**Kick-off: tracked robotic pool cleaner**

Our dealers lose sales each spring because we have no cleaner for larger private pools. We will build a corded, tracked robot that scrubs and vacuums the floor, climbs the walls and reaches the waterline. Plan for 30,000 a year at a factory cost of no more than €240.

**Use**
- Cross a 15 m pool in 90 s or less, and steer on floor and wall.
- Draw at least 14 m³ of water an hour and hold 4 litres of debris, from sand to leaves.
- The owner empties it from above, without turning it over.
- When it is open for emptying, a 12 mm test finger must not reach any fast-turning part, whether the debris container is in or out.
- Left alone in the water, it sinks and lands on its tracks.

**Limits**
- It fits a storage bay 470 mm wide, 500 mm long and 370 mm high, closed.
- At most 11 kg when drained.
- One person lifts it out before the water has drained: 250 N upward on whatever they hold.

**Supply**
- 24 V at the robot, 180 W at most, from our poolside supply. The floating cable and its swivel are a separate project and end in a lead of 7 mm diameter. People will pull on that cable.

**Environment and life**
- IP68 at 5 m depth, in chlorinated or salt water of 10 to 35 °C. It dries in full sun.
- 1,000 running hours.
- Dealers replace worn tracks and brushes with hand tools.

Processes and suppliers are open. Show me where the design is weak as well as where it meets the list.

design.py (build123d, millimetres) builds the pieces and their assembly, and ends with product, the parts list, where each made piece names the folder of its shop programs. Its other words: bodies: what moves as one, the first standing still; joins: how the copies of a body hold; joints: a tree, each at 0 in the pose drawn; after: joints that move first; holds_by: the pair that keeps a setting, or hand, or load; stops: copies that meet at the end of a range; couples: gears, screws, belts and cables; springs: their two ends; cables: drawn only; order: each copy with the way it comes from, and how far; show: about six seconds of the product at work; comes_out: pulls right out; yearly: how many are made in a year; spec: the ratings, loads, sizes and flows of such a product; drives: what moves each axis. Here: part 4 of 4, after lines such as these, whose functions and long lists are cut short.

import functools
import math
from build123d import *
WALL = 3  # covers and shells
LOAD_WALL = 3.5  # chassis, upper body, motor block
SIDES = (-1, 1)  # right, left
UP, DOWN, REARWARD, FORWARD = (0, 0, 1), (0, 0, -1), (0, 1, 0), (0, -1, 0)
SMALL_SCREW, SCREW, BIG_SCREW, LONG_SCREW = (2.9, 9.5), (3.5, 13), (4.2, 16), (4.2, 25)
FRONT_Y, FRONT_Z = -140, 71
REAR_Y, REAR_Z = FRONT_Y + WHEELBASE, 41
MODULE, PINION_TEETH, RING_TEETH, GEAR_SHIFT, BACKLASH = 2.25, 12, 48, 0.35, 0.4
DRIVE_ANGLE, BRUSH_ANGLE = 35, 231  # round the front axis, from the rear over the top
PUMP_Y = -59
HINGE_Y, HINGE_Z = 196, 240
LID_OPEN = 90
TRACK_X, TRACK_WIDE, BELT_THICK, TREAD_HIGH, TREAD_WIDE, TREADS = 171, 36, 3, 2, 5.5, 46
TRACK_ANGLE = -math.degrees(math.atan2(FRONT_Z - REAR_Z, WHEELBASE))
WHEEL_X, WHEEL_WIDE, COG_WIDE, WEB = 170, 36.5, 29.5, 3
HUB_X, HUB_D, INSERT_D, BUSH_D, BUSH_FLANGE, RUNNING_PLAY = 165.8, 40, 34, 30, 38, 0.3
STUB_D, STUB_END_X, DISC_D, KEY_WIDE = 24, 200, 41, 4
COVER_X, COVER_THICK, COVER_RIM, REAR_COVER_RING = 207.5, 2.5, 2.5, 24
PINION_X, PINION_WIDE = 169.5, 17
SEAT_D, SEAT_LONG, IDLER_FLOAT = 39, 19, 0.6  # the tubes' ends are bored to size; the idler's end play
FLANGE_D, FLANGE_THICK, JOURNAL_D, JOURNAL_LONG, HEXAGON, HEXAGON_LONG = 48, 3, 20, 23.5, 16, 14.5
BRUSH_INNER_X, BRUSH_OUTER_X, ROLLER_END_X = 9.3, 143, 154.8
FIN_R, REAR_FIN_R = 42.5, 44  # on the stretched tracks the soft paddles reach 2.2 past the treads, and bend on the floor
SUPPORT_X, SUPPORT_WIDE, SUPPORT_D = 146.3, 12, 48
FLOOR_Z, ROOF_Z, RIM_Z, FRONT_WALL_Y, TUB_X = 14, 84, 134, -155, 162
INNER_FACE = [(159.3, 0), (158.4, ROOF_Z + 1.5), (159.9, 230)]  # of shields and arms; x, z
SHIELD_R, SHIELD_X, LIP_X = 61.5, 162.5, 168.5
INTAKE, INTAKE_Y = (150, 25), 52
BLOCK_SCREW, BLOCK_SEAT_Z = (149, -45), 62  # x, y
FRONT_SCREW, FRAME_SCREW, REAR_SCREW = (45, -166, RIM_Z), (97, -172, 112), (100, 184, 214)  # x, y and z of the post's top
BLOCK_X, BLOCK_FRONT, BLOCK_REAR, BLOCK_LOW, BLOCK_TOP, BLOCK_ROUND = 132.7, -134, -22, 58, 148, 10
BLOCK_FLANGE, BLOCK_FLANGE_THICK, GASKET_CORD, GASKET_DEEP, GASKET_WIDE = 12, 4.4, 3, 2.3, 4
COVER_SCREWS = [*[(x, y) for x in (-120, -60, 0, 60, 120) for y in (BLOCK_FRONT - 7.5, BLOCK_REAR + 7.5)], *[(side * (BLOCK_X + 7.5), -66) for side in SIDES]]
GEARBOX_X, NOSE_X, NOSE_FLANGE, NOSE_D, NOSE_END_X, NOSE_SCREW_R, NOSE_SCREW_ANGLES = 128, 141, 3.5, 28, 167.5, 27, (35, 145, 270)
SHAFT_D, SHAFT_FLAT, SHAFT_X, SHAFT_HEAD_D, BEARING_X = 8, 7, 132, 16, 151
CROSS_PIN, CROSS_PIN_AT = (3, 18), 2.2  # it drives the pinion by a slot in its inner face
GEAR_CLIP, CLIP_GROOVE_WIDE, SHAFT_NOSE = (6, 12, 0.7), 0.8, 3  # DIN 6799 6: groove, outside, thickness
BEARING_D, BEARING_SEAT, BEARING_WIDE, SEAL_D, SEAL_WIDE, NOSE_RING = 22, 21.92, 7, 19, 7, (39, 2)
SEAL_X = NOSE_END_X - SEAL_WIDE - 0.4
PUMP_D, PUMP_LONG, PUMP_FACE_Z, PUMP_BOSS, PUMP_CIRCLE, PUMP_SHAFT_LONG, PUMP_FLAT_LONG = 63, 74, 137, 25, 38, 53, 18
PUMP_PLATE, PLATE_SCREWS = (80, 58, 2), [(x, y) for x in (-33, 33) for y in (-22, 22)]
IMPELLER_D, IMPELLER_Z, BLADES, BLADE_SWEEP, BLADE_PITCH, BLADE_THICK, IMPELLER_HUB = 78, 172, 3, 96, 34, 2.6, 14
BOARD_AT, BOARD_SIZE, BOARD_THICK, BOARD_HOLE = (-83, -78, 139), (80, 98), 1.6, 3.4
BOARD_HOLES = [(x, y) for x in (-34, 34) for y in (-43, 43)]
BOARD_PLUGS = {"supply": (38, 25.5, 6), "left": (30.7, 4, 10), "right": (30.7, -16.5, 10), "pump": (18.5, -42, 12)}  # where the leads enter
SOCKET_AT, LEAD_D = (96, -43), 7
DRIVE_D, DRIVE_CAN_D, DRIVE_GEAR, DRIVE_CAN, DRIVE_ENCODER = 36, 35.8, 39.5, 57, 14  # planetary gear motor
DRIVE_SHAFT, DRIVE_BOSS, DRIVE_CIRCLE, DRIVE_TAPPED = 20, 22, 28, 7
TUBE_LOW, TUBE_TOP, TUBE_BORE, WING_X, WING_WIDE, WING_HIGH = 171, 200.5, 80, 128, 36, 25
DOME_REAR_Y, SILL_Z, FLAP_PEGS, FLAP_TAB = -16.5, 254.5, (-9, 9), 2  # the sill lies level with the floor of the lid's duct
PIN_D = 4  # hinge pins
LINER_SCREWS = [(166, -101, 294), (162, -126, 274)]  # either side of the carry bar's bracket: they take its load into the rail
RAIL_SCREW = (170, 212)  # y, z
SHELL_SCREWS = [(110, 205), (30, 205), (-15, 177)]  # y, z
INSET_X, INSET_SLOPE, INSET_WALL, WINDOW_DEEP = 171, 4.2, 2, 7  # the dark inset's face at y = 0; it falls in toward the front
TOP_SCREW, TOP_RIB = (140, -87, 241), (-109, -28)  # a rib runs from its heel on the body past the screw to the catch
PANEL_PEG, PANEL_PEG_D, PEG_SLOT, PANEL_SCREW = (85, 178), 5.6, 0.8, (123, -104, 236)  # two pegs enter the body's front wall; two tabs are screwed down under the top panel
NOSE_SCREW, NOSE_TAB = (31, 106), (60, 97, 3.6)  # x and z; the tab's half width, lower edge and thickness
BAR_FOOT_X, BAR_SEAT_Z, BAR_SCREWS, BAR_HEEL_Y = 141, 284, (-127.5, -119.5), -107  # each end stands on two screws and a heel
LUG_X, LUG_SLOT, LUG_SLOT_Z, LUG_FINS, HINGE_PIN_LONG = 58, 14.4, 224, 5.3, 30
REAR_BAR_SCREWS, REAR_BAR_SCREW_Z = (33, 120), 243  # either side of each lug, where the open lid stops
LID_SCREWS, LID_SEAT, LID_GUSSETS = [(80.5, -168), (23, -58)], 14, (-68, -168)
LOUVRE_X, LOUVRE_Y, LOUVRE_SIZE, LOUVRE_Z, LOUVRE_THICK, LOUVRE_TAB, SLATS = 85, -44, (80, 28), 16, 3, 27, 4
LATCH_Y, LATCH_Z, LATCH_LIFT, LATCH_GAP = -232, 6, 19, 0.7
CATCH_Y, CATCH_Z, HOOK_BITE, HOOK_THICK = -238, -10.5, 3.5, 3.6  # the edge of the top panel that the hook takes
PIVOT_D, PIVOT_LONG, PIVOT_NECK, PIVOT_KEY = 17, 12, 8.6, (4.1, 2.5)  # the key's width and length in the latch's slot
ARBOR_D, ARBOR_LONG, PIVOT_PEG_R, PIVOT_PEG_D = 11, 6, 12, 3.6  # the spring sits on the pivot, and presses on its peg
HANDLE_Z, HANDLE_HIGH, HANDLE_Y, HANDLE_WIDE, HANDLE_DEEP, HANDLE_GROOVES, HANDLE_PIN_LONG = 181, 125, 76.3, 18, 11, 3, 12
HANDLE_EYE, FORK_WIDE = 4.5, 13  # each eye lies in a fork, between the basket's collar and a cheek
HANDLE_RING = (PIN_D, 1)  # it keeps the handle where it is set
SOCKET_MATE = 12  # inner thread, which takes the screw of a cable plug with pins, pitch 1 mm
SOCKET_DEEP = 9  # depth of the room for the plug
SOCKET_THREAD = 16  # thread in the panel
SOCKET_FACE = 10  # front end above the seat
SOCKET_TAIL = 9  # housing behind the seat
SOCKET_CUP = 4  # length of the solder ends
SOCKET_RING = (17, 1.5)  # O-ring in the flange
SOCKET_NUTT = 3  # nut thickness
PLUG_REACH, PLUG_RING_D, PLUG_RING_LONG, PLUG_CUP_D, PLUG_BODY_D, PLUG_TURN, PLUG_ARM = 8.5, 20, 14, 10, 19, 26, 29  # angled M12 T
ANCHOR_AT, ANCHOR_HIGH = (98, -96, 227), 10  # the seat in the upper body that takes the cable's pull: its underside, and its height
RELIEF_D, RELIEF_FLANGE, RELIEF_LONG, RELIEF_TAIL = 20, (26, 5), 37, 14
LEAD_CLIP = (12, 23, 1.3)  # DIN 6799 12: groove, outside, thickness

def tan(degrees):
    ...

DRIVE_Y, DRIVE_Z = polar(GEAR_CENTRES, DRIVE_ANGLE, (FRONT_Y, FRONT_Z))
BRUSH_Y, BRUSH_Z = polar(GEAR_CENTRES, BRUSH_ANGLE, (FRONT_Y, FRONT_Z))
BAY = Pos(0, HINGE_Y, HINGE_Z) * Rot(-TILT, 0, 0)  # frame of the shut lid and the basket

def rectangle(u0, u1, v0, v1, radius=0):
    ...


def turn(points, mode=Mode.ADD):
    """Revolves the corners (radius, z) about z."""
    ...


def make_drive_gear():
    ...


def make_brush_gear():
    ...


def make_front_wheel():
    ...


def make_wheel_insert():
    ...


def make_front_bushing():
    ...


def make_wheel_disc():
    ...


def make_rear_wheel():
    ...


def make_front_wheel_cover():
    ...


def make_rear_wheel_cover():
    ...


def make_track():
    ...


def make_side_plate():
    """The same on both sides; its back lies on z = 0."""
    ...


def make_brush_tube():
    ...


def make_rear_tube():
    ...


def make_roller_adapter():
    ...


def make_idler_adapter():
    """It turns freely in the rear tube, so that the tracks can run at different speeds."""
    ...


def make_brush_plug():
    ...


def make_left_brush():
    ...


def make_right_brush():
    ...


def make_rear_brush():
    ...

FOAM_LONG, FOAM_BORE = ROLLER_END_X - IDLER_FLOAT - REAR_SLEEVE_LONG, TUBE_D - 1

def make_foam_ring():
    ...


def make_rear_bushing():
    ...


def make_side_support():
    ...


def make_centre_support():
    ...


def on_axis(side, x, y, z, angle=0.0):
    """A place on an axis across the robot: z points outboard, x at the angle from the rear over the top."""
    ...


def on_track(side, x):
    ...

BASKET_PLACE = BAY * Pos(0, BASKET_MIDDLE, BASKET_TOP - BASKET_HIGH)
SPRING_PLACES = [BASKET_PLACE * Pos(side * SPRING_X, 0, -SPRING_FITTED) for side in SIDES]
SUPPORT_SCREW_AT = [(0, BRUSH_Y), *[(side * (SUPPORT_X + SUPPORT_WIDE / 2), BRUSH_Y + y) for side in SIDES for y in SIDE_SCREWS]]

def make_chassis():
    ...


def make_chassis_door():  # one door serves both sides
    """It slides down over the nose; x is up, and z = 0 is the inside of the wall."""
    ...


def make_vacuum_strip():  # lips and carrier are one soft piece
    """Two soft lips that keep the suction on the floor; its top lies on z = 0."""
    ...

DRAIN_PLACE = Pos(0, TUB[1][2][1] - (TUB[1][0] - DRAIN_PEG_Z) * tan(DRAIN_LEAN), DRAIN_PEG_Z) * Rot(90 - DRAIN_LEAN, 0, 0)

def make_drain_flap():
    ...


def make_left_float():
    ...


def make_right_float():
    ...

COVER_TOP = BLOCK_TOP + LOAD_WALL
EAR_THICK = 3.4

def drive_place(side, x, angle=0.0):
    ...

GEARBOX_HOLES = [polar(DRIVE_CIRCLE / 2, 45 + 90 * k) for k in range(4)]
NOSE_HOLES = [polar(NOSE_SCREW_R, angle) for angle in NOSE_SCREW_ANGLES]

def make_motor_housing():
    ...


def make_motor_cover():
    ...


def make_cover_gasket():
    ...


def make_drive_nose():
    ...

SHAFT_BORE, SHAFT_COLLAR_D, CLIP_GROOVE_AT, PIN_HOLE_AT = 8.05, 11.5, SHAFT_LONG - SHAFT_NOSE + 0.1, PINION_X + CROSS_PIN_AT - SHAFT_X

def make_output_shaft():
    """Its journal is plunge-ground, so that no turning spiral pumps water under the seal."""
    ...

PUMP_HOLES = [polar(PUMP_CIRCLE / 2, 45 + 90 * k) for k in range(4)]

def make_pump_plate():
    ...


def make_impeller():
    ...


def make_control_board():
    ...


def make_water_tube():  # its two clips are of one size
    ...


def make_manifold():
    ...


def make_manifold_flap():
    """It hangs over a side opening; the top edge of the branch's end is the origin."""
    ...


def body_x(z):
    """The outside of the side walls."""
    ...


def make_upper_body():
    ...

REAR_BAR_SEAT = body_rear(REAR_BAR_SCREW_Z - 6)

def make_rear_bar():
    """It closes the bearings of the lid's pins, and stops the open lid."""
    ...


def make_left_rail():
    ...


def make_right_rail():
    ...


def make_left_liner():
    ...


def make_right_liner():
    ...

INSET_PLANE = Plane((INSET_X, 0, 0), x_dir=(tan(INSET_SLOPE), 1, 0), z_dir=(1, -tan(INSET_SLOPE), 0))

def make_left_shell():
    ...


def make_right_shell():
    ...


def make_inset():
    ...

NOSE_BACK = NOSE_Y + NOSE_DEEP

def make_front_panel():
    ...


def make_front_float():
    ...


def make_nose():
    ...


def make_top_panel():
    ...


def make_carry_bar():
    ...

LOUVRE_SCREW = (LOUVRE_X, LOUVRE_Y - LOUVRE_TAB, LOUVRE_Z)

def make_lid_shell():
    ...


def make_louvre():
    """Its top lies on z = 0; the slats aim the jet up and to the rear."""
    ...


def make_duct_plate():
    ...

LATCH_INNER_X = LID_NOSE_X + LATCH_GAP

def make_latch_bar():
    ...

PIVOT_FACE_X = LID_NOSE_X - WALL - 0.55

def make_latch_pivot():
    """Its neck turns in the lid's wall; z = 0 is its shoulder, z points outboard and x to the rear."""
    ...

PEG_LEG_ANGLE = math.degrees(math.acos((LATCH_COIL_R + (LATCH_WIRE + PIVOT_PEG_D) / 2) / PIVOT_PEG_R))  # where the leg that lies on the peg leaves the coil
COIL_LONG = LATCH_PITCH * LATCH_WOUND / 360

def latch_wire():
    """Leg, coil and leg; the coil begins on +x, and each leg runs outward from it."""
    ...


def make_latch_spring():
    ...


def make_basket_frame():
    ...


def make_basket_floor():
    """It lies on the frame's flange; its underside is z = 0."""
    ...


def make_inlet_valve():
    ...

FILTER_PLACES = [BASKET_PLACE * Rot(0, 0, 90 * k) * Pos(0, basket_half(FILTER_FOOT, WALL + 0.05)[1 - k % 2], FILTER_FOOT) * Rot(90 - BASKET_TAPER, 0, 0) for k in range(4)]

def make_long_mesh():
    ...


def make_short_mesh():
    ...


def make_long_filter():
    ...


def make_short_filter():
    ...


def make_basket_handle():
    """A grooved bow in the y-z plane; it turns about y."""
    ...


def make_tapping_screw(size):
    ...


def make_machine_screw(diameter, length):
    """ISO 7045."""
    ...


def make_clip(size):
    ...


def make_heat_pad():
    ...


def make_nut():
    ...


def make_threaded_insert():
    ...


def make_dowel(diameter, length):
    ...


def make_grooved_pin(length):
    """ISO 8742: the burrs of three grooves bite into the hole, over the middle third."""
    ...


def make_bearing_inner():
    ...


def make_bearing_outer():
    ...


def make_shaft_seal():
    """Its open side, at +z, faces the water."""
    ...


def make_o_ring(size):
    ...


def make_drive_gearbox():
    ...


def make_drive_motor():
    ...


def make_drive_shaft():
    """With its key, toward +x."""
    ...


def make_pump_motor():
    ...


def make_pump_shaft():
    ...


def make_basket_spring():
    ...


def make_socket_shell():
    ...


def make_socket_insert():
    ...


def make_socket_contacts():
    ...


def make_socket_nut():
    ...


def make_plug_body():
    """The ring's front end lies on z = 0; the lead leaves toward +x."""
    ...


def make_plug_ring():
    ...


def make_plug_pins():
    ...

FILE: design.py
def make_strain_relief():
    """Its flange bears on z = 0, under the upper body's seat; a clip above the seat keeps it from dropping in."""
    r, lead, (flange, thick), (groove, _, clip) = RELIEF_D / 2, LEAD_D / 2, RELIEF_FLANGE, LEAD_CLIP
    with BuildPart() as relief:
        turn([(lead, -thick), (flange / 2, -thick, 1), (flange / 2, 0), (r, 0), (r, RELIEF_LONG, 2), (lead + 3, RELIEF_LONG), (lead + 1, RELIEF_LONG + RELIEF_TAIL), (lead, RELIEF_LONG + RELIEF_TAIL)])
        turn(rectangle(groove / 2, r, ANCHOR_HIGH, ANCHOR_HIGH + clip + 0.05), Mode.SUBTRACT)
    return relief.part


# Places. Of two copies the first is the right one.


def at(point, way=UP):
    """A place whose z points along the way."""
    return Location(Plane(Vector(point), z_dir=Vector(way)))


def pair(x, y, z, way=UP):
    """The place on the right and on the left."""
    return [at((side * x, y, z), (side * way[0], *way[1:])) for side in SIDES]


def meshing(angle):
    """How a pinion is turned that stands at this angle in the wheel's ring."""
    return angle - RING_TEETH / PINION_TEETH * (angle - TRACK_ANGLE)

def on_drive(side, x):
    return drive_place(side, x, meshing(DRIVE_ANGLE))


def on_nose(side, x):
    return drive_place(side, x, 90 - 90 * side)


def on_brush(side, x):
    return on_axis(side, x, BRUSH_Y, BRUSH_Z, meshing(BRUSH_ANGLE))


def on_stub(side, x):
    return on_axis(side, x, FRONT_Y, FRONT_Z)


def on_rear(side, x):
    return on_axis(side, x, REAR_Y, REAR_Z, TRACK_ANGLE)


def on_latch(side, x, angle=90):
    return LID_PLACE * on_axis(side, x, LATCH_Y, LATCH_Z, angle)


LID_PLACE = BAY * Rot(-LID_OPEN, 0, 0)
LATCH_SPRING_PLACES = [on_latch(1, side * (PIVOT_FACE_X - ARBOR_LONG / 2) - COIL_LONG / 2, PEG_LEG_ANGLE) for side in SIDES]
HANDLE_PLACE = BASKET_PLACE * Pos(0, 0, HANDLE_Z)
PUMP_PLACE, SOCKET_PLACE, ANCHOR_PLACE = Pos(0, PUMP_Y, PUMP_FACE_Z), Pos(*SOCKET_AT, BLOCK_TOP), Pos(ANCHOR_AT)
PLUG_PLACE = SOCKET_PLACE * Pos(0, 0, SOCKET_FACE - PLUG_REACH) * Rot(0, 0, -90)
BOARD_PLACE = Pos(BOARD_AT) * Rot(180, 0, 0)
INSET_PLACES = [Plane((-INSET_X, 0, 0), x_dir=(-tan(INSET_SLOPE), 1, 0), z_dir=(1, tan(INSET_SLOPE), 0)).offset(INSET_WALL).location, INSET_PLANE.location]
INBOARD = (-1, 0, 0)
PADDLE_REACH = REAR_FIN_R - REAR_Z
STAND = Pos(0, 0, PADDLE_REACH)  # all places count from the slack treads. Here the unbent paddles just touch the floor; the robot's weight bends them, and it sinks 2.2 onto its tracks

if __name__ == "__main__":
    small_screw, screw, big_screw, long_screw = [make_tapping_screw(size) for size in (SMALL_SCREW, SCREW, BIG_SCREW, LONG_SCREW)]
    door, front_wheel, rear_wheel, track, side_plate = make_chassis_door(), make_front_wheel(), make_rear_wheel(), make_track(), make_side_plate()
    adapter_piece, drive_gear, brush_gear, rear_brush = make_roller_adapter(), make_drive_gear(), make_brush_gear(), make_rear_brush()
    assembly = Compound(children=[
        STAND * make_chassis(),  # Chassis-1
        *[STAND * drive_place(side, INNER_FACE[0][0], 90) * door for side in SIDES],  # Chassis door
        STAND * Pos(0, INTAKE_Y, FLOOR_Z) * make_vacuum_strip(),  # Vacuum strip-1
        STAND * DRAIN_PLACE * make_drain_flap(),  # Drain flap-1
        STAND * Pos(0, 0, FLOOR_Z + LOAD_WALL) * make_right_float(),  # Right float-1
        STAND * Pos(0, 0, FLOOR_Z + LOAD_WALL) * make_left_float(),  # Left float-1
        *[STAND * place * make_basket_spring() for place in SPRING_PLACES],  # Basket spring
        STAND * make_motor_housing(),  # Motor housing-1
        STAND * make_motor_cover(),  # Motor cover-1
        STAND * Pos(0, 0, BLOCK_TOP - GASKET_DEEP / 2) * make_cover_gasket(),  # Cover gasket-1
        *[STAND * Pos(x, y, COVER_TOP) * screw for x, y in COVER_SCREWS],  # Cover screw
        *[STAND * place * big_screw for place in pair(*BLOCK_SCREW, BLOCK_SEAT_Z + EAR_THICK + 0.08)],  # Block screw
        *[STAND * on_nose(side, GEARBOX_X) * make_drive_gearbox() for side in SIDES],  # Drive gearbox
        *[STAND * drive_place(side, GEARBOX_X, 90) * make_drive_motor() for side in SIDES],  # Drive motor
        *[STAND * on_drive(side, GEARBOX_X) * make_drive_shaft() for side in SIDES],  # Gearbox shaft
        *[STAND * on_nose(side, GEARBOX_X + LOAD_WALL) * Pos(*hole) * make_machine_screw(3, 8) for side in SIDES for hole in GEARBOX_HOLES],  # Gearbox screw
        *[STAND * on_drive(side, SHAFT_X) * make_output_shaft() for side in SIDES],  # Output shaft
        *[STAND * on_drive(side, PINION_X + CROSS_PIN_AT) * at((-CROSS_PIN[1] / 2, 0, 0), (1, 0, 0)) * make_dowel(*CROSS_PIN) for side in SIDES],  # Cross pin
        *[STAND * on_nose(side, NOSE_X) * make_drive_nose() for side in SIDES],  # Drive nose
        *[STAND * on_nose(side, NOSE_X + 0.375 * NOSE_RING[1]) * make_o_ring(NOSE_RING) for side in SIDES],  # Nose ring
        *[STAND * on_nose(side, NOSE_X + NOSE_FLANGE) * Pos(*hole) * screw for side in SIDES for hole in NOSE_HOLES],  # Drive nose screw
        *[STAND * on_drive(side, BEARING_X) * make_bearing_inner() for side in SIDES],  # Bearing inner ring
        *[STAND * on_nose(side, BEARING_X) * make_bearing_outer() for side in SIDES],  # Bearing outer ring
        *[STAND * place * make_shaft_seal() for place in (*[on_nose(side, SEAL_X) for side in SIDES], Pos(0, PUMP_Y, COVER_TOP))],  # Shaft seal
        *[STAND * on_drive(side, PINION_X) * drive_gear for side in SIDES],  # Drive gear
        *[STAND * on_drive(side, SHAFT_X + CLIP_GROOVE_AT + 0.05) * make_clip(GEAR_CLIP) for side in SIDES],  # Gear clip
        STAND * PUMP_PLACE * make_pump_motor(),  # Pump motor-1
        STAND * PUMP_PLACE * make_pump_shaft(),  # Pump shaft-1
        STAND * PUMP_PLACE * Pos(0, 0, -PUMP_LONG) * make_heat_pad(),  # Heat pad-1
        STAND * PUMP_PLACE * make_pump_plate(),  # Pump plate-1
        *[STAND * PUMP_PLACE * Pos(*hole, PUMP_PLATE[2]) * make_machine_screw(4, 8) for hole in PUMP_HOLES],  # Pump screw
        *[STAND * PUMP_PLACE * at((*hole, 0), DOWN) * small_screw for hole in PLATE_SCREWS],  # Pump plate screw
        STAND * Pos(0, PUMP_Y, IMPELLER_Z) * make_impeller(),  # Impeller-1
        STAND * Pos(0, PUMP_Y, IMPELLER_Z + PUMP_FLAT_LONG + 3) * make_machine_screw(4, 10),  # Impeller screw-1
        STAND * BOARD_PLACE * make_control_board(),  # Control board-1
        *[STAND * BOARD_PLACE * Pos(*hole, BOARD_THICK) * small_screw for hole in BOARD_HOLES],  # Board screw
        STAND * SOCKET_PLACE * make_socket_shell(),  # Socket shell-1
        STAND * SOCKET_PLACE * make_socket_insert(),  # Socket insert-1
        STAND * SOCKET_PLACE * make_socket_contacts(),  # Socket contacts-1
        STAND * SOCKET_PLACE * Pos(0, 0, -0.375 * SOCKET_RING[1]) * make_o_ring(SOCKET_RING),  # Socket ring-1
        STAND * SOCKET_PLACE * make_socket_nut(),  # Socket nut-1
        STAND * PLUG_PLACE * make_plug_body(),  # Plug body-1
        STAND * PLUG_PLACE * make_plug_ring(),  # Plug ring-1
        STAND * PLUG_PLACE * make_plug_pins(),  # Plug pins-1
        STAND * ANCHOR_PLACE * make_strain_relief(),  # Strain relief-1
        STAND * ANCHOR_PLACE * Pos(0, 0, ANCHOR_HIGH) * make_clip(LEAD_CLIP),  # Lead clip-1
        *[STAND * on_stub(side, STUB_END_X) * make_threaded_insert() for side in SIDES],  # Stub insert
        *[STAND * on_stub(side, SHIELD_X) * make_front_bushing() for side in SIDES],  # Front bushing
        *[STAND * on_track(side, WHEEL_X) * front_wheel for side in SIDES],  # Front wheel
        *[STAND * on_track(side, HUB_X) * make_wheel_insert() for side in SIDES],  # Wheel insert
        *[STAND * on_stub(side, STUB_END_X) * make_wheel_disc() for side in SIDES],  # Wheel disc
        *[STAND * on_stub(side, STUB_END_X + WALL) * make_machine_screw(4, 10) for side in SIDES],  # Disc screw
        *[STAND * on_track(side, COVER_X) * make_front_wheel_cover() for side in SIDES],  # Front wheel cover
        *[STAND * on_track(side, TRACK_X) * track for side in SIDES],  # Track
        *[STAND * on_track(side, COVER_X) * side_plate for side in SIDES],  # Side plate
        STAND * on_axis(1, -SUPPORT_WIDE / 2, BRUSH_Y, BRUSH_Z, 90) * make_centre_support(),  # Centre support-1
        *[STAND * on_axis(side, SUPPORT_X, BRUSH_Y, BRUSH_Z, 90) * make_side_support() for side in SIDES],  # Side support
        *[STAND * Pos(x, y, ROOF_Z + LOAD_WALL) * big_screw for x, y in SUPPORT_SCREW_AT],  # Support screw
        *[STAND * on_brush(side, BRUSH_INNER_X) * make_brush_tube() for side in SIDES],  # Brush tube
        STAND * on_brush(-1, BRUSH_INNER_X) * make_right_brush(),  # Right brush-1
        STAND * on_brush(1, BRUSH_INNER_X) * make_left_brush(),  # Left brush-1
        *[STAND * on_brush(-side, -BRUSH_INNER_X) * make_brush_plug() for side in SIDES],  # Brush plug
        *[STAND * place * adapter_piece for place in (*[on_brush(side, BRUSH_OUTER_X) for side in SIDES], on_rear(-1, ROLLER_END_X))],  # Roller adapter
        *[STAND * on_brush(side, PINION_X) * brush_gear for side in SIDES],  # Brush gear
        *[STAND * on_brush(side, PINION_X + PINION_WIDE) * screw for side in SIDES],  # Brush gear screw
        STAND * on_rear(-1, IDLER_FLOAT - ROLLER_END_X) * make_rear_tube(),  # Rear tube-1
        *[STAND * on_axis(side, FOAM_LONG, REAR_Y, REAR_Z) * rear_brush for side in SIDES],  # Rear brush
        *[STAND * on_rear(side, 0) * make_foam_ring() for side in SIDES],  # Foam ring
        STAND * on_rear(1, ROLLER_END_X) * make_idler_adapter(),  # Idler adapter-1
        *[STAND * on_axis(side, ROLLER_END_X + FLANGE_THICK + RUNNING_PLAY, REAR_Y, REAR_Z) * make_rear_bushing() for side in SIDES],  # Rear bushing
        *[STAND * on_rear(side, WHEEL_X) * rear_wheel for side in SIDES],  # Rear wheel
        *[STAND * on_rear(side, WHEEL_X + COG_WIDE) * screw for side in SIDES],  # Rear wheel screw
        *[STAND * on_rear(side, COVER_X) * make_rear_wheel_cover() for side in SIDES],  # Rear wheel cover
        STAND * make_upper_body(),  # Upper body-1
        *[STAND * place * big_screw for x, y, z in (FRONT_SCREW, REAR_SCREW) for place in pair(x, y, z + LOAD_WALL)],  # Body screw
        STAND * make_right_shell(),  # Right shell-1
        STAND * make_left_shell(),  # Left shell-1
        *[STAND * place * make_inset() for place in INSET_PLACES],  # Inset
        *[STAND * place * small_screw for y, z in (*SHELL_SCREWS, RAIL_SCREW) for place in pair(body_x(z) - LOAD_WALL - 0.03, y, z, INBOARD)],  # Side screw
        STAND * make_right_rail(),  # Right rail-1
        STAND * make_left_rail(),  # Left rail-1
        STAND * make_right_liner(),  # Right liner-1
        STAND * make_left_liner(),  # Left liner-1
        *[STAND * place * long_screw for place in pair(*FRAME_SCREW[:2], FRAME_SCREW[2] + LOAD_WALL + 0.02)],  # Frame screw
        STAND * make_carry_bar(),  # Carry bar-1
        *[STAND * place * screw for x, y, z in LINER_SCREWS for place in pair(x - WALL, y, z, INBOARD)],  # Liner screw
        *[STAND * place * screw for y in BAR_SCREWS for place in pair(BAR_FOOT_X, y, BAR_SEAT_Z - LOAD_WALL - 0.02, DOWN)],  # Bar screw
        STAND * make_front_panel(),  # Front panel-1
        STAND * make_front_float(),  # Front float-1
        *[STAND * place * screw for place in pair(*PANEL_SCREW[:2], PANEL_SCREW[2] + 2.32)],  # Front panel screw
        STAND * make_nose(),  # Nose-1
        *[STAND * place * small_screw for place in pair(NOSE_SCREW[0], NOSE_BACK + NOSE_TAB[2], NOSE_SCREW[1], REARWARD)],  # Nose screw
        STAND * make_water_tube(),  # Water tube-1
        STAND * make_manifold(),  # Manifold-1
        *[STAND * Location((side * WING_X, PUMP_Y, TUBE_TOP + WING_HIGH), (0, 0, 90 - 90 * side)) * make_manifold_flap() for side in SIDES],  # Manifold flap
        STAND * make_top_panel(),  # Top panel-1
        *[STAND * place * screw for place in pair(*TOP_SCREW[:2], TOP_SCREW[2] + WALL)],  # Top panel screw
        STAND * make_rear_bar(),  # Rear bar-1
        *[STAND * place * screw for x in REAR_BAR_SCREWS for place in pair(x, REAR_BAR_SEAT + WALL, REAR_BAR_SCREW_Z, REARWARD)],  # Rear bar screw
        STAND * LID_PLACE * make_lid_shell(),  # Lid shell-1
        STAND * LID_PLACE * make_duct_plate(),  # Duct plate-1
        *[STAND * LID_PLACE * place * small_screw for x, y in LID_SCREWS for place in pair(x, y, LID_SEAT - WALL, DOWN)],  # Duct screw
        *[STAND * LID_PLACE * Pos(side * LOUVRE_X, LOUVRE_Y, LOUVRE_Z) * make_louvre() for side in SIDES],  # Louvre
        *[STAND * LID_PLACE * place * small_screw for place in pair(*LOUVRE_SCREW[:2], LOUVRE_Z - LOUVRE_THICK, DOWN)],  # Louvre screw
        *[STAND * place * make_dowel(PIN_D, HINGE_PIN_LONG) for place in pair(LUG_X - HINGE_PIN_LONG / 2, HINGE_Y, HINGE_Z, (1, 0, 0))],  # Hinge pin
        STAND * LID_PLACE * make_latch_bar(),  # Latch bar-1
        *[STAND * on_latch(side, PIVOT_FACE_X, 0) * make_latch_pivot() for side in SIDES],  # Latch pivot
        *[STAND * place * make_latch_spring() for place in LATCH_SPRING_PLACES],  # Latch spring
        *[STAND * on_latch(side, PIVOT_FACE_X - PIVOT_LONG) * Rot(180, 0, 0) * make_machine_screw(4, 25) for side in SIDES],  # Latch screw
        *[STAND * on_latch(side, LATCH_INNER_X + HOOK_THICK + 0.08) * make_nut() for side in SIDES],  # Latch nut
        STAND * BASKET_PLACE * make_basket_frame(),  # Basket frame-1
        STAND * BASKET_PLACE * Pos(0, 0, WALL) * make_basket_floor(),  # Basket floor-1
        STAND * BASKET_PLACE * Pos(0, 0, 2 * WALL) * make_inlet_valve(),  # Inlet valve-1
        *[STAND * place * make_long_filter() for place in FILTER_PLACES[::2]],  # Long filter
        *[STAND * place * make_long_mesh() for place in FILTER_PLACES[::2]],  # Long mesh
        *[STAND * place * make_short_filter() for place in FILTER_PLACES[1::2]],  # Short filter
        *[STAND * place * make_short_mesh() for place in FILTER_PLACES[1::2]],  # Short mesh
        STAND * HANDLE_PLACE * make_basket_handle(),  # Basket handle-1
        *[STAND * HANDLE_PLACE * at((0, side * (HANDLE_Y - 0.37), 0), (0, side, 0)) * make_o_ring(HANDLE_RING) for side in SIDES],  # Handle ring
        *[STAND * HANDLE_PLACE * at((0, side * (HANDLE_Y + (HANDLE_EYE + HANDLE_PIN_LONG) / 2), 0), (0, -side, 0)) * make_grooved_pin(HANDLE_PIN_LONG) for side in SIDES],  # Handle pin
    ])


BLUE, GREY_BLUE, DARK, LIGHT, BLACK, WHITE = "#0080dc plastic", "#6f8a99 plastic", "#3c3d42 plastic", "#c4c6c8 plastic", "black plastic", "white plastic"
MADE = {
    ("ABS", DARK): ["Chassis", "Chassis door", "Upper body"],
    ("ASA", DARK): ["Latch bar", "Louvre"],
    ("ASA", "#55545a plastic"): ["Inset"],
    ("ASA", BLUE): ["Right shell", "Left shell", "Carry bar", "Front panel", "Nose", "Top panel"],
    ("ASA", GREY_BLUE): ["Right rail", "Left rail", "Right liner", "Left liner", "Rear bar", "Side plate", "Front wheel cover", "Rear wheel cover"],
    ("PC", "clear"): ["Water tube", "Manifold", "Duct plate"],
    ("PC", "clear smoked grey #8a8fa0"): ["Lid shell"],
    ("PP", LIGHT): ["Basket frame", "Basket floor", "Basket handle"],
    ("PP", BLACK): ["Long filter", "Short filter"],
    ("PP-GF30", BLACK): ["Motor housing", "Motor cover", "Drive nose", "Impeller"],
    ("acetal (POM)", WHITE): ["Drive gear", "Brush gear", "Front bushing", "Rear bushing"],
    ("acetal (POM)", DARK): ["Front wheel", "Rear wheel", "Wheel disc", "Roller adapter", "Idler adapter", "Brush plug", "Centre support", "Side support", "Latch pivot"],
    ("TPU", "#b9bbbd rubber"): ["Track"],
    ("TPE", "#b9bbbd rubber"): ["Right brush", "Left brush", "Rear brush"],
    ("TPE", "black rubber"): ["Vacuum strip"],
    ("rubber EPDM", "black rubber"): ["Drain flap", "Manifold flap", "Inlet valve"],
    ("foam", "white foam"): ["Right float", "Left float", "Front float"],
    ("foam", "#b9bbbd foam"): ["Foam ring"],
    ("fabric", "#4a4a4c fabric"): ["Long mesh", "Short mesh"],
    ("PVC", DARK): ["Brush tube", "Rear tube"],
    ("brass C360", "brass"): ["Wheel insert"],
    ("stainless steel 316", "stainless steel"): ["Output shaft"],
    ("stainless steel 304", "stainless steel"): ["Basket spring"],
    ("stainless spring steel 301", "stainless steel"): ["Latch spring"],
    ("galvanised steel DX51D", "zinc steel"): ["Pump plate"],
    ("FR4", "green"): ["Control board"],
}
STAINLESS = {
    "TAPPING 2.9x9.5": ["Pump plate screw", "Board screw", "Side screw", "Nose screw", "Duct screw", "Louvre screw"],
    "TAPPING 3.5x13": ["Cover screw", "Drive nose screw", "Brush gear screw", "Rear wheel screw", "Front panel screw", "Top panel screw", "Rear bar screw", "Liner screw", "Bar screw"],
    "TAPPING 4.2x16": ["Block screw", "Support screw", "Body screw"],
    "TAPPING 4.2x25": ["Frame screw"],
    "ISO7045 M3x8": ["Gearbox screw"],  # these and the pump's screws have a locking patch
    "ISO7045 M4x8": ["Pump screw"],
    "ISO7045 M4x10": ["Impeller screw", "Disc screw"],
    "ISO7045 M4x25": ["Latch screw"],
    "ISO10511 M4": ["Latch nut"],
    "ISO2338 3x18": ["Cross pin"],
    "DIN6799 6": ["Gear clip"],
    "DIN6799 12": ["Lead clip"],
    "ISO2338 4x30": ["Hinge pin"],
}
GEAR_MOTOR = "planetary gear motor 36 mm, 24 V, 110 rpm, 1.5 N m, keyed shaft, encoder"
PUMP_MOTOR = "brushless motor 63 mm, 24 V, 100 W, 3000 rpm, 0.3 N m, with Hall sensors and built-in driver"
SOCKET = "DC power socket for the 24 V supply, circular connector M12 T, 4 pins, panel, rear mount, 63 V, 12 A, IP68"
PLUG = "circular cable plug M12 T, 4 pins, angled, 63 V, 12 A, IP68, moulded onto the lead"
HANDS = {"right": -1, "left": 1}
# The gear motors' leads are about 250 long, so that they are plugged in while the cover lies beside the housing
SERVICE_LOOPS = {"right": [((-32, -107, 118), INBOARD), ((-95, -105, 118), INBOARD), ((-116, -78, 104), REARWARD), ((-96, -56, 88), (1, 0, 0)), ((-72, -60, 92), (1, 0, 0))],
                 "left": [((-2, -115, 119), INBOARD), ((-80, -113, 118), INBOARD), ((-106, -92, 123), REARWARD), ((-88, -74, 108), (1, 0, 0)), ((-68, -80, 108), (1, 0, 0))]}


def thread(male, diameter, pitch, spot, z0, z1):
    return {"male": male, "d": diameter, "pitch": pitch, "from": [*spot, z0], "to": [*spot, z1]}


def spot(place, x=0.0, y=0.0, z=0.0):
    return list((STAND * place * Pos(x, y, z)).position)


def raised(x, y, z):
    return [x, y, z + PADDLE_REACH]


def heading(place, x=0.0, y=0.0, z=0.0):
    return list((place * Pos(x, y, z)).position - place.position)


def copy(name, side):
    return f"{name}-{(side + 3) // 2}"


def several(name, last, first=1, step=1):
    return [f"{name}-{number}" for number in range(first, last + 1, step)]


def put(copies, way=None, travel=30):
    step = {"put": [copies] if isinstance(copies, str) else copies}
    return {**step, "from": list(way), "travel": travel} if way else step


def group(name, steps, way, travel):
    """Built aside, then put in as one."""
    return [{"group": name, "steps": steps}, put(f"@{name}", way, travel)]


def outward(side, *names, travel=45):
    """One after the other, along the axis from that side."""
    return [put(name if "-" in name else copy(name, side), (side, 0, 0), travel) for name in names]


def drive_steps(hand, side):
    way, inward, first = (side, 0, 0), (-side, 0, 0), (side + 1) // 2
    nose = [put(copy("Drive nose", side)), put(copy("Shaft seal", side), way), put([copy("Bearing outer ring", side), copy("Bearing inner ring", side)], inward), put(copy("Nose ring", side), inward, 10)]
    return [{"put": [copy(name, side) for name in ("Drive gearbox", "Drive motor", "Gearbox shaft")], "path": [[-side * (DRIVE_SHAFT + 1.5), 0, 0], [0, 0, 90]]},
            put(several("Gearbox screw", 4 * first + 4, 4 * first + 1), way), *outward(side, "Output shaft"),
            *group(f"{hand} nose", nose, way, 50), put(several("Drive nose screw", 3 * first + 3, 3 * first + 1), way),
            put(copy("Cross pin", side), heading(on_drive(side, 0), x=1), 15), *outward(side, "Drive gear"), put(copy("Gear clip", side), heading(on_drive(side, 0), x=-1), 12)]


def brush_steps(hand, side):
    half = [put(copy("Brush tube", side)), *outward(side, f"{hand.title()} brush-1", travel=140), put(copy("Brush plug", side), (-side, 0, 0)), *outward(side, "Roller adapter")]
    return [*group(f"{hand} half", half, (side, 0, 0), 30), *outward(side, "Side support", "Brush gear", "Brush gear screw")]


def filter_steps(name, number, place):
    steps = [put(f"{name} mesh-{number}"), put(f"{name} filter-{number}", heading(place, z=1), 10)]
    return group(f"{name.lower()} panel {number}", steps, heading(place, y=1), 195)


LID_UNDER, LID_FRONTWARD, BASKET_UP = heading(LID_PLACE, z=-1), heading(LID_PLACE, y=-1), heading(BASKET_PLACE, z=1)
COVER_STEPS = [put("Motor cover-1"), put("Shaft seal-3", UP),
               *group("socket", [put(["Socket shell-1", "Socket insert-1", "Socket contacts-1"]), put("Socket ring-1", UP)], DOWN, 30), put("Socket nut-1", UP),
               *group("pump", [put(["Pump motor-1", "Pump shaft-1"]), put("Pump plate-1", UP, 60), put(several("Pump screw", 4), UP), put("Heat pad-1", DOWN, 10)], DOWN, 60), put(several("Pump plate screw", 4), DOWN, 90),
               put("Control board-1", DOWN), put(several("Board screw", 4), DOWN)]
BLOCK_STEPS = [put("Motor housing-1"), *[step for hand, side in HANDS.items() for step in drive_steps(hand, side)], put("Cover gasket-1", UP), *group("cover", COVER_STEPS, UP, 100),
               put(several("Cover screw", len(COVER_SCREWS)), UP), put("Impeller-1", UP), put("Impeller screw-1", UP)]
FRONT_ROLLER_STEPS = [put("Centre support-1"), *[step for hand, side in HANDS.items() for step in brush_steps(hand, side)]]
REAR_ROLLER_STEPS = [put("Rear tube-1"), *[step for side, adapter_name in zip(SIDES, ("Roller adapter-3", "Idler adapter-1")) for step in (
    *outward(side, "Foam ring", "Rear brush", travel=160), *outward(side, adapter_name, "Rear bushing", "Rear wheel", "Rear wheel screw"))]]
HANDLE_FRAME_STEPS = [put("Carry bar-1"), *[step for hand, side in HANDS.items() for step in (
    *group(f"{hand} rail", [put(f"{hand.title()} rail-1"), put(f"{hand.title()} liner-1", (-side, 0, 0), 60), put(several("Liner screw", 4, (side + 3) // 2, 2), (-side, 0, 0))], DOWN, 60),
    put(several("Bar screw", 4, (side + 3) // 2, 2), DOWN, 16))]]
BODY_STEPS = [put("Upper body-1"), put("Strain relief-1", DOWN, 110), put("Lead clip-1", (-1, 0, 0), 25), *[step for hand, side in HANDS.items() for step in (
    *group(f"{hand} flank", [put(f"{hand.title()} shell-1"), put(copy("Inset", side), (-side, 0, 0))], (side, 0, 0), 40), put(several("Side screw", 6, (side + 3) // 2, 2), (-side, 0, 0), 15))],
    *group("handle frame", HANDLE_FRAME_STEPS, UP, 210), put("Side screw-7", (1, 0, 0), 15), put("Side screw-8", INBOARD, 15)]
FRONT_STEPS = [put("Front panel-1"), put("Nose-1", FORWARD), put(several("Nose screw", 2), REARWARD), put("Front float-1", REARWARD, 80)]
LID_STEPS = [put("Lid shell-1"), put(several("Louvre", 2), LID_UNDER), put(several("Louvre screw", 2), LID_UNDER), *group("latch", [put("Latch bar-1"), put(several("Latch nut", 2), LID_UNDER)], LID_FRONTWARD, 60),
             *[step for hand, side in HANDS.items() for step in (*group(f"{hand} pivot", [put(copy("Latch pivot", side)), *outward(side, "Latch spring")], (-side, 0, 0), 15), put(copy("Latch screw", side), (-side, 0, 0)))],
             put("Duct plate-1", LID_UNDER, 50), put(several("Duct screw", 4), LID_UNDER, 45), put("Rear bar-1", heading(LID_PLACE, y=1), 40),
             *[{"put": [copy("Hinge pin", side)], "path": [[side * HINGE_PIN_LONG, 0, 0], [0, -40, 0]]} for side in SIDES]]
BASKET_STEPS = [put("Basket frame-1"), *group("basket floor", [put("Basket floor-1"), put("Inlet valve-1", BASKET_UP)], BASKET_UP, 200),
                *[step for name, first in (("Long", 0), ("Short", 1)) for number in (1, 2) for step in filter_steps(name, number, FILTER_PLACES[first + 2 * number - 2])],
                put("Basket handle-1", BASKET_UP), put(several("Handle ring", 2), heading(BASKET_PLACE, x=1), 15),
                *[put(copy("Handle pin", side), heading(BASKET_PLACE, y=side)) for side in SIDES]]

product = {
    "name": "Tracked robotic pool cleaner",
    "yearly": 30000,
    "pieces": {
        **{name: {"folder": name.lower().replace(" ", "_"), "material": material, "finish": finish} for (material, finish), names in MADE.items() for name in names},
        **{name: {"bought": size, "material": "stainless steel A4", "finish": "stainless steel"} for size, names in STAINLESS.items() for name in names},
        "Handle pin": {"bought": "grooved pin ISO 8742 4 x 12", "material": "stainless steel A4", "finish": "stainless steel", "grams": 1.1},
        "Stub insert": {"bought": "INSERT M4x8"},
        "Bearing inner ring": {"bought": "BEARING 608"},
        "Bearing outer ring": {"bought": "BEARING 608"},
        "Nose ring": {"bought": "ORING 39x2", "material": "rubber EPDM"},
        "Handle ring": {"bought": "ORING 4x1", "material": "rubber EPDM"},
        "Cover gasket": {"bought": "O-ring 230 x 3, EPDM", "material": "rubber EPDM", "finish": "black rubber", "grams": 6},
        "Shaft seal": {"bought": "twin-lip shaft seal 8 x 19 x 7, NBR, stainless spring", "material": "rubber NBR", "finish": "black rubber", "grams": 3},
        "Drive gearbox": {"bought": GEAR_MOTOR, "material": "steel and zinc", "finish": "zinc steel", "grams": 182, "threads": [thread(False, 3, 0.5, hole, 0, -DRIVE_TAPPED) for hole in GEARBOX_HOLES]},
        "Drive motor": {"bought": GEAR_MOTOR, "material": "steel and copper", "finish": "zinc steel", "grams": 227},
        "Gearbox shaft": {"bought": GEAR_MOTOR, "material": "stainless steel", "finish": "stainless steel", "grams": 11},
        "Pump motor": {"bought": PUMP_MOTOR, "material": "steel", "finish": "blackened steel", "grams": 1200, "threads": [thread(False, 4, 0.7, hole, 0, -9) for hole in PUMP_HOLES]},
        "Pump shaft": {"bought": PUMP_MOTOR, "material": "stainless steel", "finish": "stainless steel", "grams": 44, "threads": [thread(False, 4, 0.7, (0, 0), PUMP_SHAFT_LONG, PUMP_SHAFT_LONG - 10)]},
        "Heat pad": {"bought": "thermal gap pad 50 x 50 x 2, silicone, self-adhesive", "material": "silicone", "finish": "grey rubber", "grams": 13},
        "Socket shell": {"bought": SOCKET, "material": "brass, nickel plated", "finish": "nickel", "grams": 18,
                         "threads": [thread(True, SOCKET_THREAD, 1.5, (0, 0), 0, SOCKET_FACE), thread(False, SOCKET_MATE, 1, (0, 0), SOCKET_FACE - SOCKET_DEEP, SOCKET_FACE)]},
        "Socket insert": {"bought": SOCKET, "material": "pa66", "finish": "black plastic", "grams": 2},
        "Socket contacts": {"bought": SOCKET, "material": "brass, gold plated", "finish": "gold", "grams": 1},
        "Socket nut": {"bought": SOCKET, "material": "brass, nickel plated", "finish": "nickel", "grams": 2.8, "threads": [thread(False, SOCKET_THREAD, 1.5, (0, 0), LOAD_WALL, LOAD_WALL + SOCKET_NUTT)]},
        "Socket ring": {"bought": "ORING 17x1.5", "material": "rubber EPDM"},
        "Plug body": {"bought": PLUG, "material": "pa66", "finish": "black plastic", "grams": 9},
        "Plug ring": {"bought": PLUG, "material": "stainless steel A4", "finish": "stainless steel", "grams": 11, "threads": [thread(True, SOCKET_MATE, 1, (0, 0), 0, PLUG_REACH)]},
        "Plug pins": {"bought": PLUG, "material": "brass, gold plated", "finish": "gold", "grams": 0.8},
        "Strain relief": {"bought": "flanged strain relief 20 mm, moulded onto the lead", "material": "TPU", "finish": "black rubber", "grams": 16},
    },
    "bodies": {
        "frame": [],
        **{f"{hand} drive": [copy(name, side) for name in ("Gearbox shaft", "Output shaft", "Cross pin", "Bearing inner ring", "Drive gear", "Gear clip")] for hand, side in HANDS.items()},
        **{f"{hand} wheel": [copy(name, side) for name in ("Front wheel", "Wheel insert", "Front wheel cover")] for hand, side in HANDS.items()},
        **{f"{hand} brush": [f"{hand.title()} brush-1", *[copy(name, side) for name in ("Brush tube", "Brush plug", "Roller adapter", "Brush gear", "Brush gear screw")]] for hand, side in HANDS.items()},
        "right rear wheel": ["Rear tube-1", "Roller adapter-3", *several("Rear brush", 2), *several("Foam ring", 2), "Rear wheel-1", "Rear wheel screw-1", "Rear wheel cover-1"],
        "left rear wheel": ["Idler adapter-1", "Rear wheel-2", "Rear wheel screw-2", "Rear wheel cover-2"],
        "impeller": ["Pump shaft-1", "Impeller-1", "Impeller screw-1"],
        "lid": ["Lid shell-1", "Duct plate-1", *several("Duct screw", 4), *several("Louvre", 2), *several("Louvre screw", 2), *several("Hinge pin", 2), *several("Latch spring", 2)],
        "latch": ["Latch bar-1", *several("Latch pivot", 2), *several("Latch screw", 2), *several("Latch nut", 2)],
        "basket": ["Basket frame-1", "Basket floor-1", "Inlet valve-1", *[f"{size} {part}-{number}" for size in ("Long", "Short") for part in ("filter", "mesh") for number in (1, 2)]],
        "basket handle": ["Basket handle-1", *several("Handle pin", 2), *several("Handle ring", 2)],
    },

    # Sleeves, foam rings, valve and manifold flaps are stretched on, the springs' end coils grip their pegs, the stub inserts are set hot, and the welds are ultrasonic.
    "joins": [
        ["Vacuum strip-1", "Chassis-1", "snap"], ["Drain flap-1", "Chassis-1", "snap"], ["Shaft seal-3", "Motor cover-1", "press"], ["Water tube-1", "Motor cover-1", "snap"],
        ["Roller adapter-3", "Rear tube-1", "press"], ["Inlet valve-1", "Basket floor-1", "press"], ["Inlet valve-1", "Basket floor-1", "snap"], ["Socket insert-1", "Socket shell-1", "press"],
        ["Socket contacts-1", "Socket insert-1", "press"], ["Plug pins-1", "Plug body-1", "press"], ["Heat pad-1", "Pump motor-1", "glue"],
        *[[a if "-" in a else copy(a, side), b if "-" in b else copy(b, side), how] for hand, side in HANDS.items() for a, b, how in (
            ("Shaft seal", "Drive nose", "press"), ("Bearing outer ring", "Drive nose", "press"), ("Drive gear", "Output shaft", "press"), ("Cross pin", "Output shaft", "press"),
            ("Stub insert", "Chassis-1", "press"), ("Basket spring", "Chassis-1", "press"),
            ("Front wheel", "Wheel insert", "overmould"), ("Rear bushing", "Chassis-1", "snap"), ("Front wheel cover", "Front wheel", "snap"), ("Rear wheel cover", "Rear wheel", "snap"), ("Side plate", "Chassis-1", "snap"),
            (f"{hand.title()} brush-1", "Brush tube", "press"), ("Brush plug", "Brush tube", "press"), ("Roller adapter", "Brush tube", "press"),
            ("Rear brush", "Rear tube-1", "press"), ("Foam ring", "Rear tube-1", "press"), ("Manifold flap", "Manifold-1", "press"),
            ("Inset", f"{hand.title()} shell-1", "weld"), (f"{hand.title()} liner-1", f"{hand.title()} rail-1", "weld"),
            ("Hinge pin", "Duct plate-1", "press"), ("Handle pin", "Basket handle-1", "press"),
            ("Long filter", "Long mesh", "overmould"), ("Short filter", "Short mesh", "overmould"), ("Long filter", "Basket frame-1", "snap"), ("Short filter", "Basket frame-1", "snap"))],
    ],
    "joints": [
        *[{"name": f"{hand} {name}", "type": "hinge", "on": "frame", "moves": f"{hand} {name}", "at": raised(side * PINION_X, y, z), "axis": [1, 0, 0]} for hand, side in HANDS.items()
          for name, y, z in (("drive", DRIVE_Y, DRIVE_Z), ("wheel", FRONT_Y, FRONT_Z), ("brush", BRUSH_Y, BRUSH_Z), ("rear wheel", REAR_Y, REAR_Z))],
        {"name": "impeller", "type": "hinge", "on": "frame", "moves": "impeller", "at": raised(0, PUMP_Y, IMPELLER_Z), "axis": [0, 0, 1]},
        {"name": "lid", "type": "hinge", "on": "frame", "moves": "lid", "at": raised(0, HINGE_Y, HINGE_Z), "axis": [1, 0, 0], "range": [0, LID_OPEN], "after": {"basket handle": 90, "latch": LATCH_LIFT}, "holds_by": "hand"},
        {"name": "latch", "type": "hinge", "on": "lid", "moves": "latch", "at": spot(LID_PLACE, 0, LATCH_Y, LATCH_Z), "axis": [-1, 0, 0], "range": [0, LATCH_LIFT], "holds_by": "hand"},
        {"name": "basket", "type": "slide", "on": "frame", "moves": "basket", "at": spot(BASKET_PLACE), "axis": BASKET_UP, "range": [0, 290], "comes_out": True},
        {"name": "basket handle", "type": "hinge", "on": "basket", "moves": "basket handle", "at": spot(HANDLE_PLACE), "axis": heading(HANDLE_PLACE, y=1), "range": [-90, 90], "holds_by": ["Handle ring-1", "Basket frame-1"]},
    ],
    "stops": [
        {"joint": "lid", "at": 0, "between": ["Duct plate-1", "Rear bar-1"]}, {"joint": "lid", "at": LID_OPEN, "between": ["Lid shell-1", "Upper body-1"]},
        *[{"joint": "latch", "at": angle, "between": ["Latch bar-1", "Lid shell-1"]} for angle in (0, LATCH_LIFT)],
        {"joint": "basket", "at": 0, "between": ["Basket floor-1", "Chassis-1"]},
        *[{"joint": "basket handle", "at": angle, "between": ["Basket handle-1", "Basket frame-1"]} for angle in (-90, 90)],
    ],
    "springs": [{"copy": f"Latch spring-{number}", "from": ["lid", spot(place, *(latch_wire()[-1] @ 1))], "to": ["latch", spot(place, *(latch_wire()[0] @ 1))]} for number, place in enumerate(LATCH_SPRING_PLACES, 1)],
    "couples": [couple for hand, side in HANDS.items() for couple in (
        {"follows": f"{hand} wheel", "drive": f"{hand} drive", "ratio": PINION_TEETH / RING_TEETH, "between": [copy("Front wheel", side), copy("Drive gear", side)]},
        {"follows": f"{hand} brush", "drive": f"{hand} wheel", "ratio": RING_TEETH / PINION_TEETH, "between": [copy("Brush gear", side), copy("Front wheel", side)]},
        {"follows": f"{hand} rear wheel", "drive": f"{hand} wheel", "between": [copy("Rear wheel", side), copy("Front wheel", side)], "belt": copy("Track", side)})],
    "drives": [
        *[{"joint": f"{hand} drive", "by": [copy("Drive gearbox", side), copy("Gearbox shaft", side)], "rated": 1.5, "peak": 3, "speed": 660} for hand, side in HANDS.items()],
        {"joint": "impeller", "by": ["Pump motor-1", "Pump shaft-1"], "rated": 0.3, "peak": 0.45, "speed": 18000},
    ],
    # One rail: 24 V at the robot (30 V with no load), 7.5 A at most, from the poolside supply through the swivel, the lead, its plug and the block's socket to J1 and its fuse (each 10 A or more);
    # the supply's switch stops all drives. At rated load the three motors take 6.6 A.
    # Right and left gear motor, 1 A rated and 2.2 A peak: H-bridges U3 and U4, which limit the current, with their encoders on the board's 3.3 V, by the six-core leads from J2 and J3.
    # Pump motor, 4.6 A rated and 6.9 A peak: switched by Q2 over a shunt, with speed input and tacho, by the lead from J4. It takes its peak only while it runs up, before the tracks start.
    # The controller reads the shunt and holds the sum at 7.5 A by the pump's speed: with both tracks stalled the pump keeps 3 A, and three quarters of its thrust.
    # Gyroscope and accelerometer sit on the board, on the 3.3 V of converter U1 (0.6 A).
    "cables": [
        {"d": LEAD_D, "finish": "blue rubber", "through": [["frame", point, list(way)] for point, way in (
            (spot(ANCHOR_PLACE, z=RELIEF_LONG + RELIEF_TAIL), DOWN), (spot(ANCHOR_PLACE, z=-RELIEF_FLANGE[1] - 20), DOWN), (spot(PLUG_PLACE, PLUG_ARM, 0, PLUG_TURN), REARWARD), (spot(PLUG_PLACE, PLUG_ARM - 12, 0, PLUG_TURN), REARWARD))]},
        {"d": 5, "finish": "black rubber", "through": [["frame", point, list(way)] for point, way in (
            (spot(SOCKET_PLACE, z=-SOCKET_TAIL - SOCKET_CUP), DOWN), (spot(SOCKET_PLACE, -12, -22, -32), (-0.5, -0.87, 0)), (raised(40, -104, 124), INBOARD), (spot(BOARD_PLACE, *BOARD_PLUGS["supply"]), INBOARD))]},
        *[{"d": 3.5, "finish": "black rubber", "through": [["frame", spot(drive_place(side, GEARBOX_X, 90), 9.7, 0, -DRIVE_GEAR - DRIVE_CAN - DRIVE_ENCODER - 2.2), list(UP)],
                                                           *[["frame", raised(*point), list(way)] for point, way in SERVICE_LOOPS[hand]], ["frame", spot(BOARD_PLACE, *BOARD_PLUGS[hand]), list(UP)]]} for hand, side in HANDS.items()],
        {"d": 5, "finish": "black rubber", "through": [["frame", spot(PUMP_PLACE, -PUMP_D / 2, 0, 10 - PUMP_LONG), list(INBOARD)], ["frame", spot(BOARD_PLACE, *BOARD_PLUGS["pump"]), list(UP)]]},
    ],
    "order": [
        put("Chassis-1"), put("Stub insert-1", INBOARD), put("Stub insert-2", (1, 0, 0)),
        *group("front roller", FRONT_ROLLER_STEPS, DOWN, 90), put(several("Support screw", len(SUPPORT_SCREW_AT)), UP), *group("rear roller", REAR_ROLLER_STEPS, REARWARD, 60),
        put("Vacuum strip-1", DOWN), put("Drain flap-1", heading(DRAIN_PLACE, z=-1), 10), put(["Right float-1", "Left float-1"], UP, 140), put(several("Basket spring", 2), BASKET_UP, 190),
        *group("motor block", BLOCK_STEPS, UP, 130), put(several("Block screw", 2), UP, 90), put(several("Chassis door", 2), UP, 50),
        *[step for side in SIDES for step in outward(side, "Front bushing")],
        *[step for hand, side in HANDS.items() for step in (*group(f"{hand} wheel", [put(copy("Wheel insert", side)), *outward(side, "Front wheel")], (side, 0, 0), 45),
                                                            *outward(side, "Wheel disc", "Disc screw", "Track", "Front wheel cover", "Rear wheel cover", "Side plate", travel=60))],  # a track is stretched over the wheels
        *group("body", BODY_STEPS, UP, 160), put(several("Body screw", 4), UP, 45), put(several("Frame screw", 2), UP),
        *group("front", FRONT_STEPS, FORWARD, 90), put(several("Front panel screw", 2), UP),
        put(["Plug body-1", "Plug ring-1", "Plug pins-1"], UP, 110), put("Water tube-1", UP, 140), *group("manifold", [put("Manifold-1"), put(several("Manifold flap", 2), UP)], UP, 110),
        {"put": ["Top panel-1"], "path": [[0, 0, 25], [0, 12, 0], [0, 0, 90]]}, put(several("Top panel screw", 2), UP),
        *group("lid", LID_STEPS, REARWARD, 70), put(several("Rear bar screw", 4), REARWARD), *group("basket", BASKET_STEPS, BASKET_UP, 290),
    ],
    "show": [
        {"move": {"basket handle": 90, "latch": LATCH_LIFT}, "seconds": 0.7}, {"move": {"lid": LID_OPEN}, "seconds": 1.1}, {"move": {"latch": 0}, "seconds": 0.3},
        {"move": {"right drive": 1320, "left drive": 1320, "impeller": 3600}, "seconds": 2.4, "steady": True},
        {"move": {"right drive": 2160, "left drive": 480, "impeller": 5760}, "seconds": 1.5, "steady": True},
    ],
    "spec": {"size": [420, None, None], "grams": 11000, "volts": 24, "watts": 180, "ip": 68, "depth_m": 5,
             "loads": [{"on": "Carry bar-1", "newtons": 250, "way": list(UP)}],  # lifted out before the water has drained
             "flows": [{"of": "water", "in": raised(0, INTAKE_Y, FLOOR_Z + 2), "out": raised(0, DOME_REAR_Y - 14, SILL_Z + 12)}]},  # from the dome's mouth it goes on through the shut lid's duct to the louvres
}
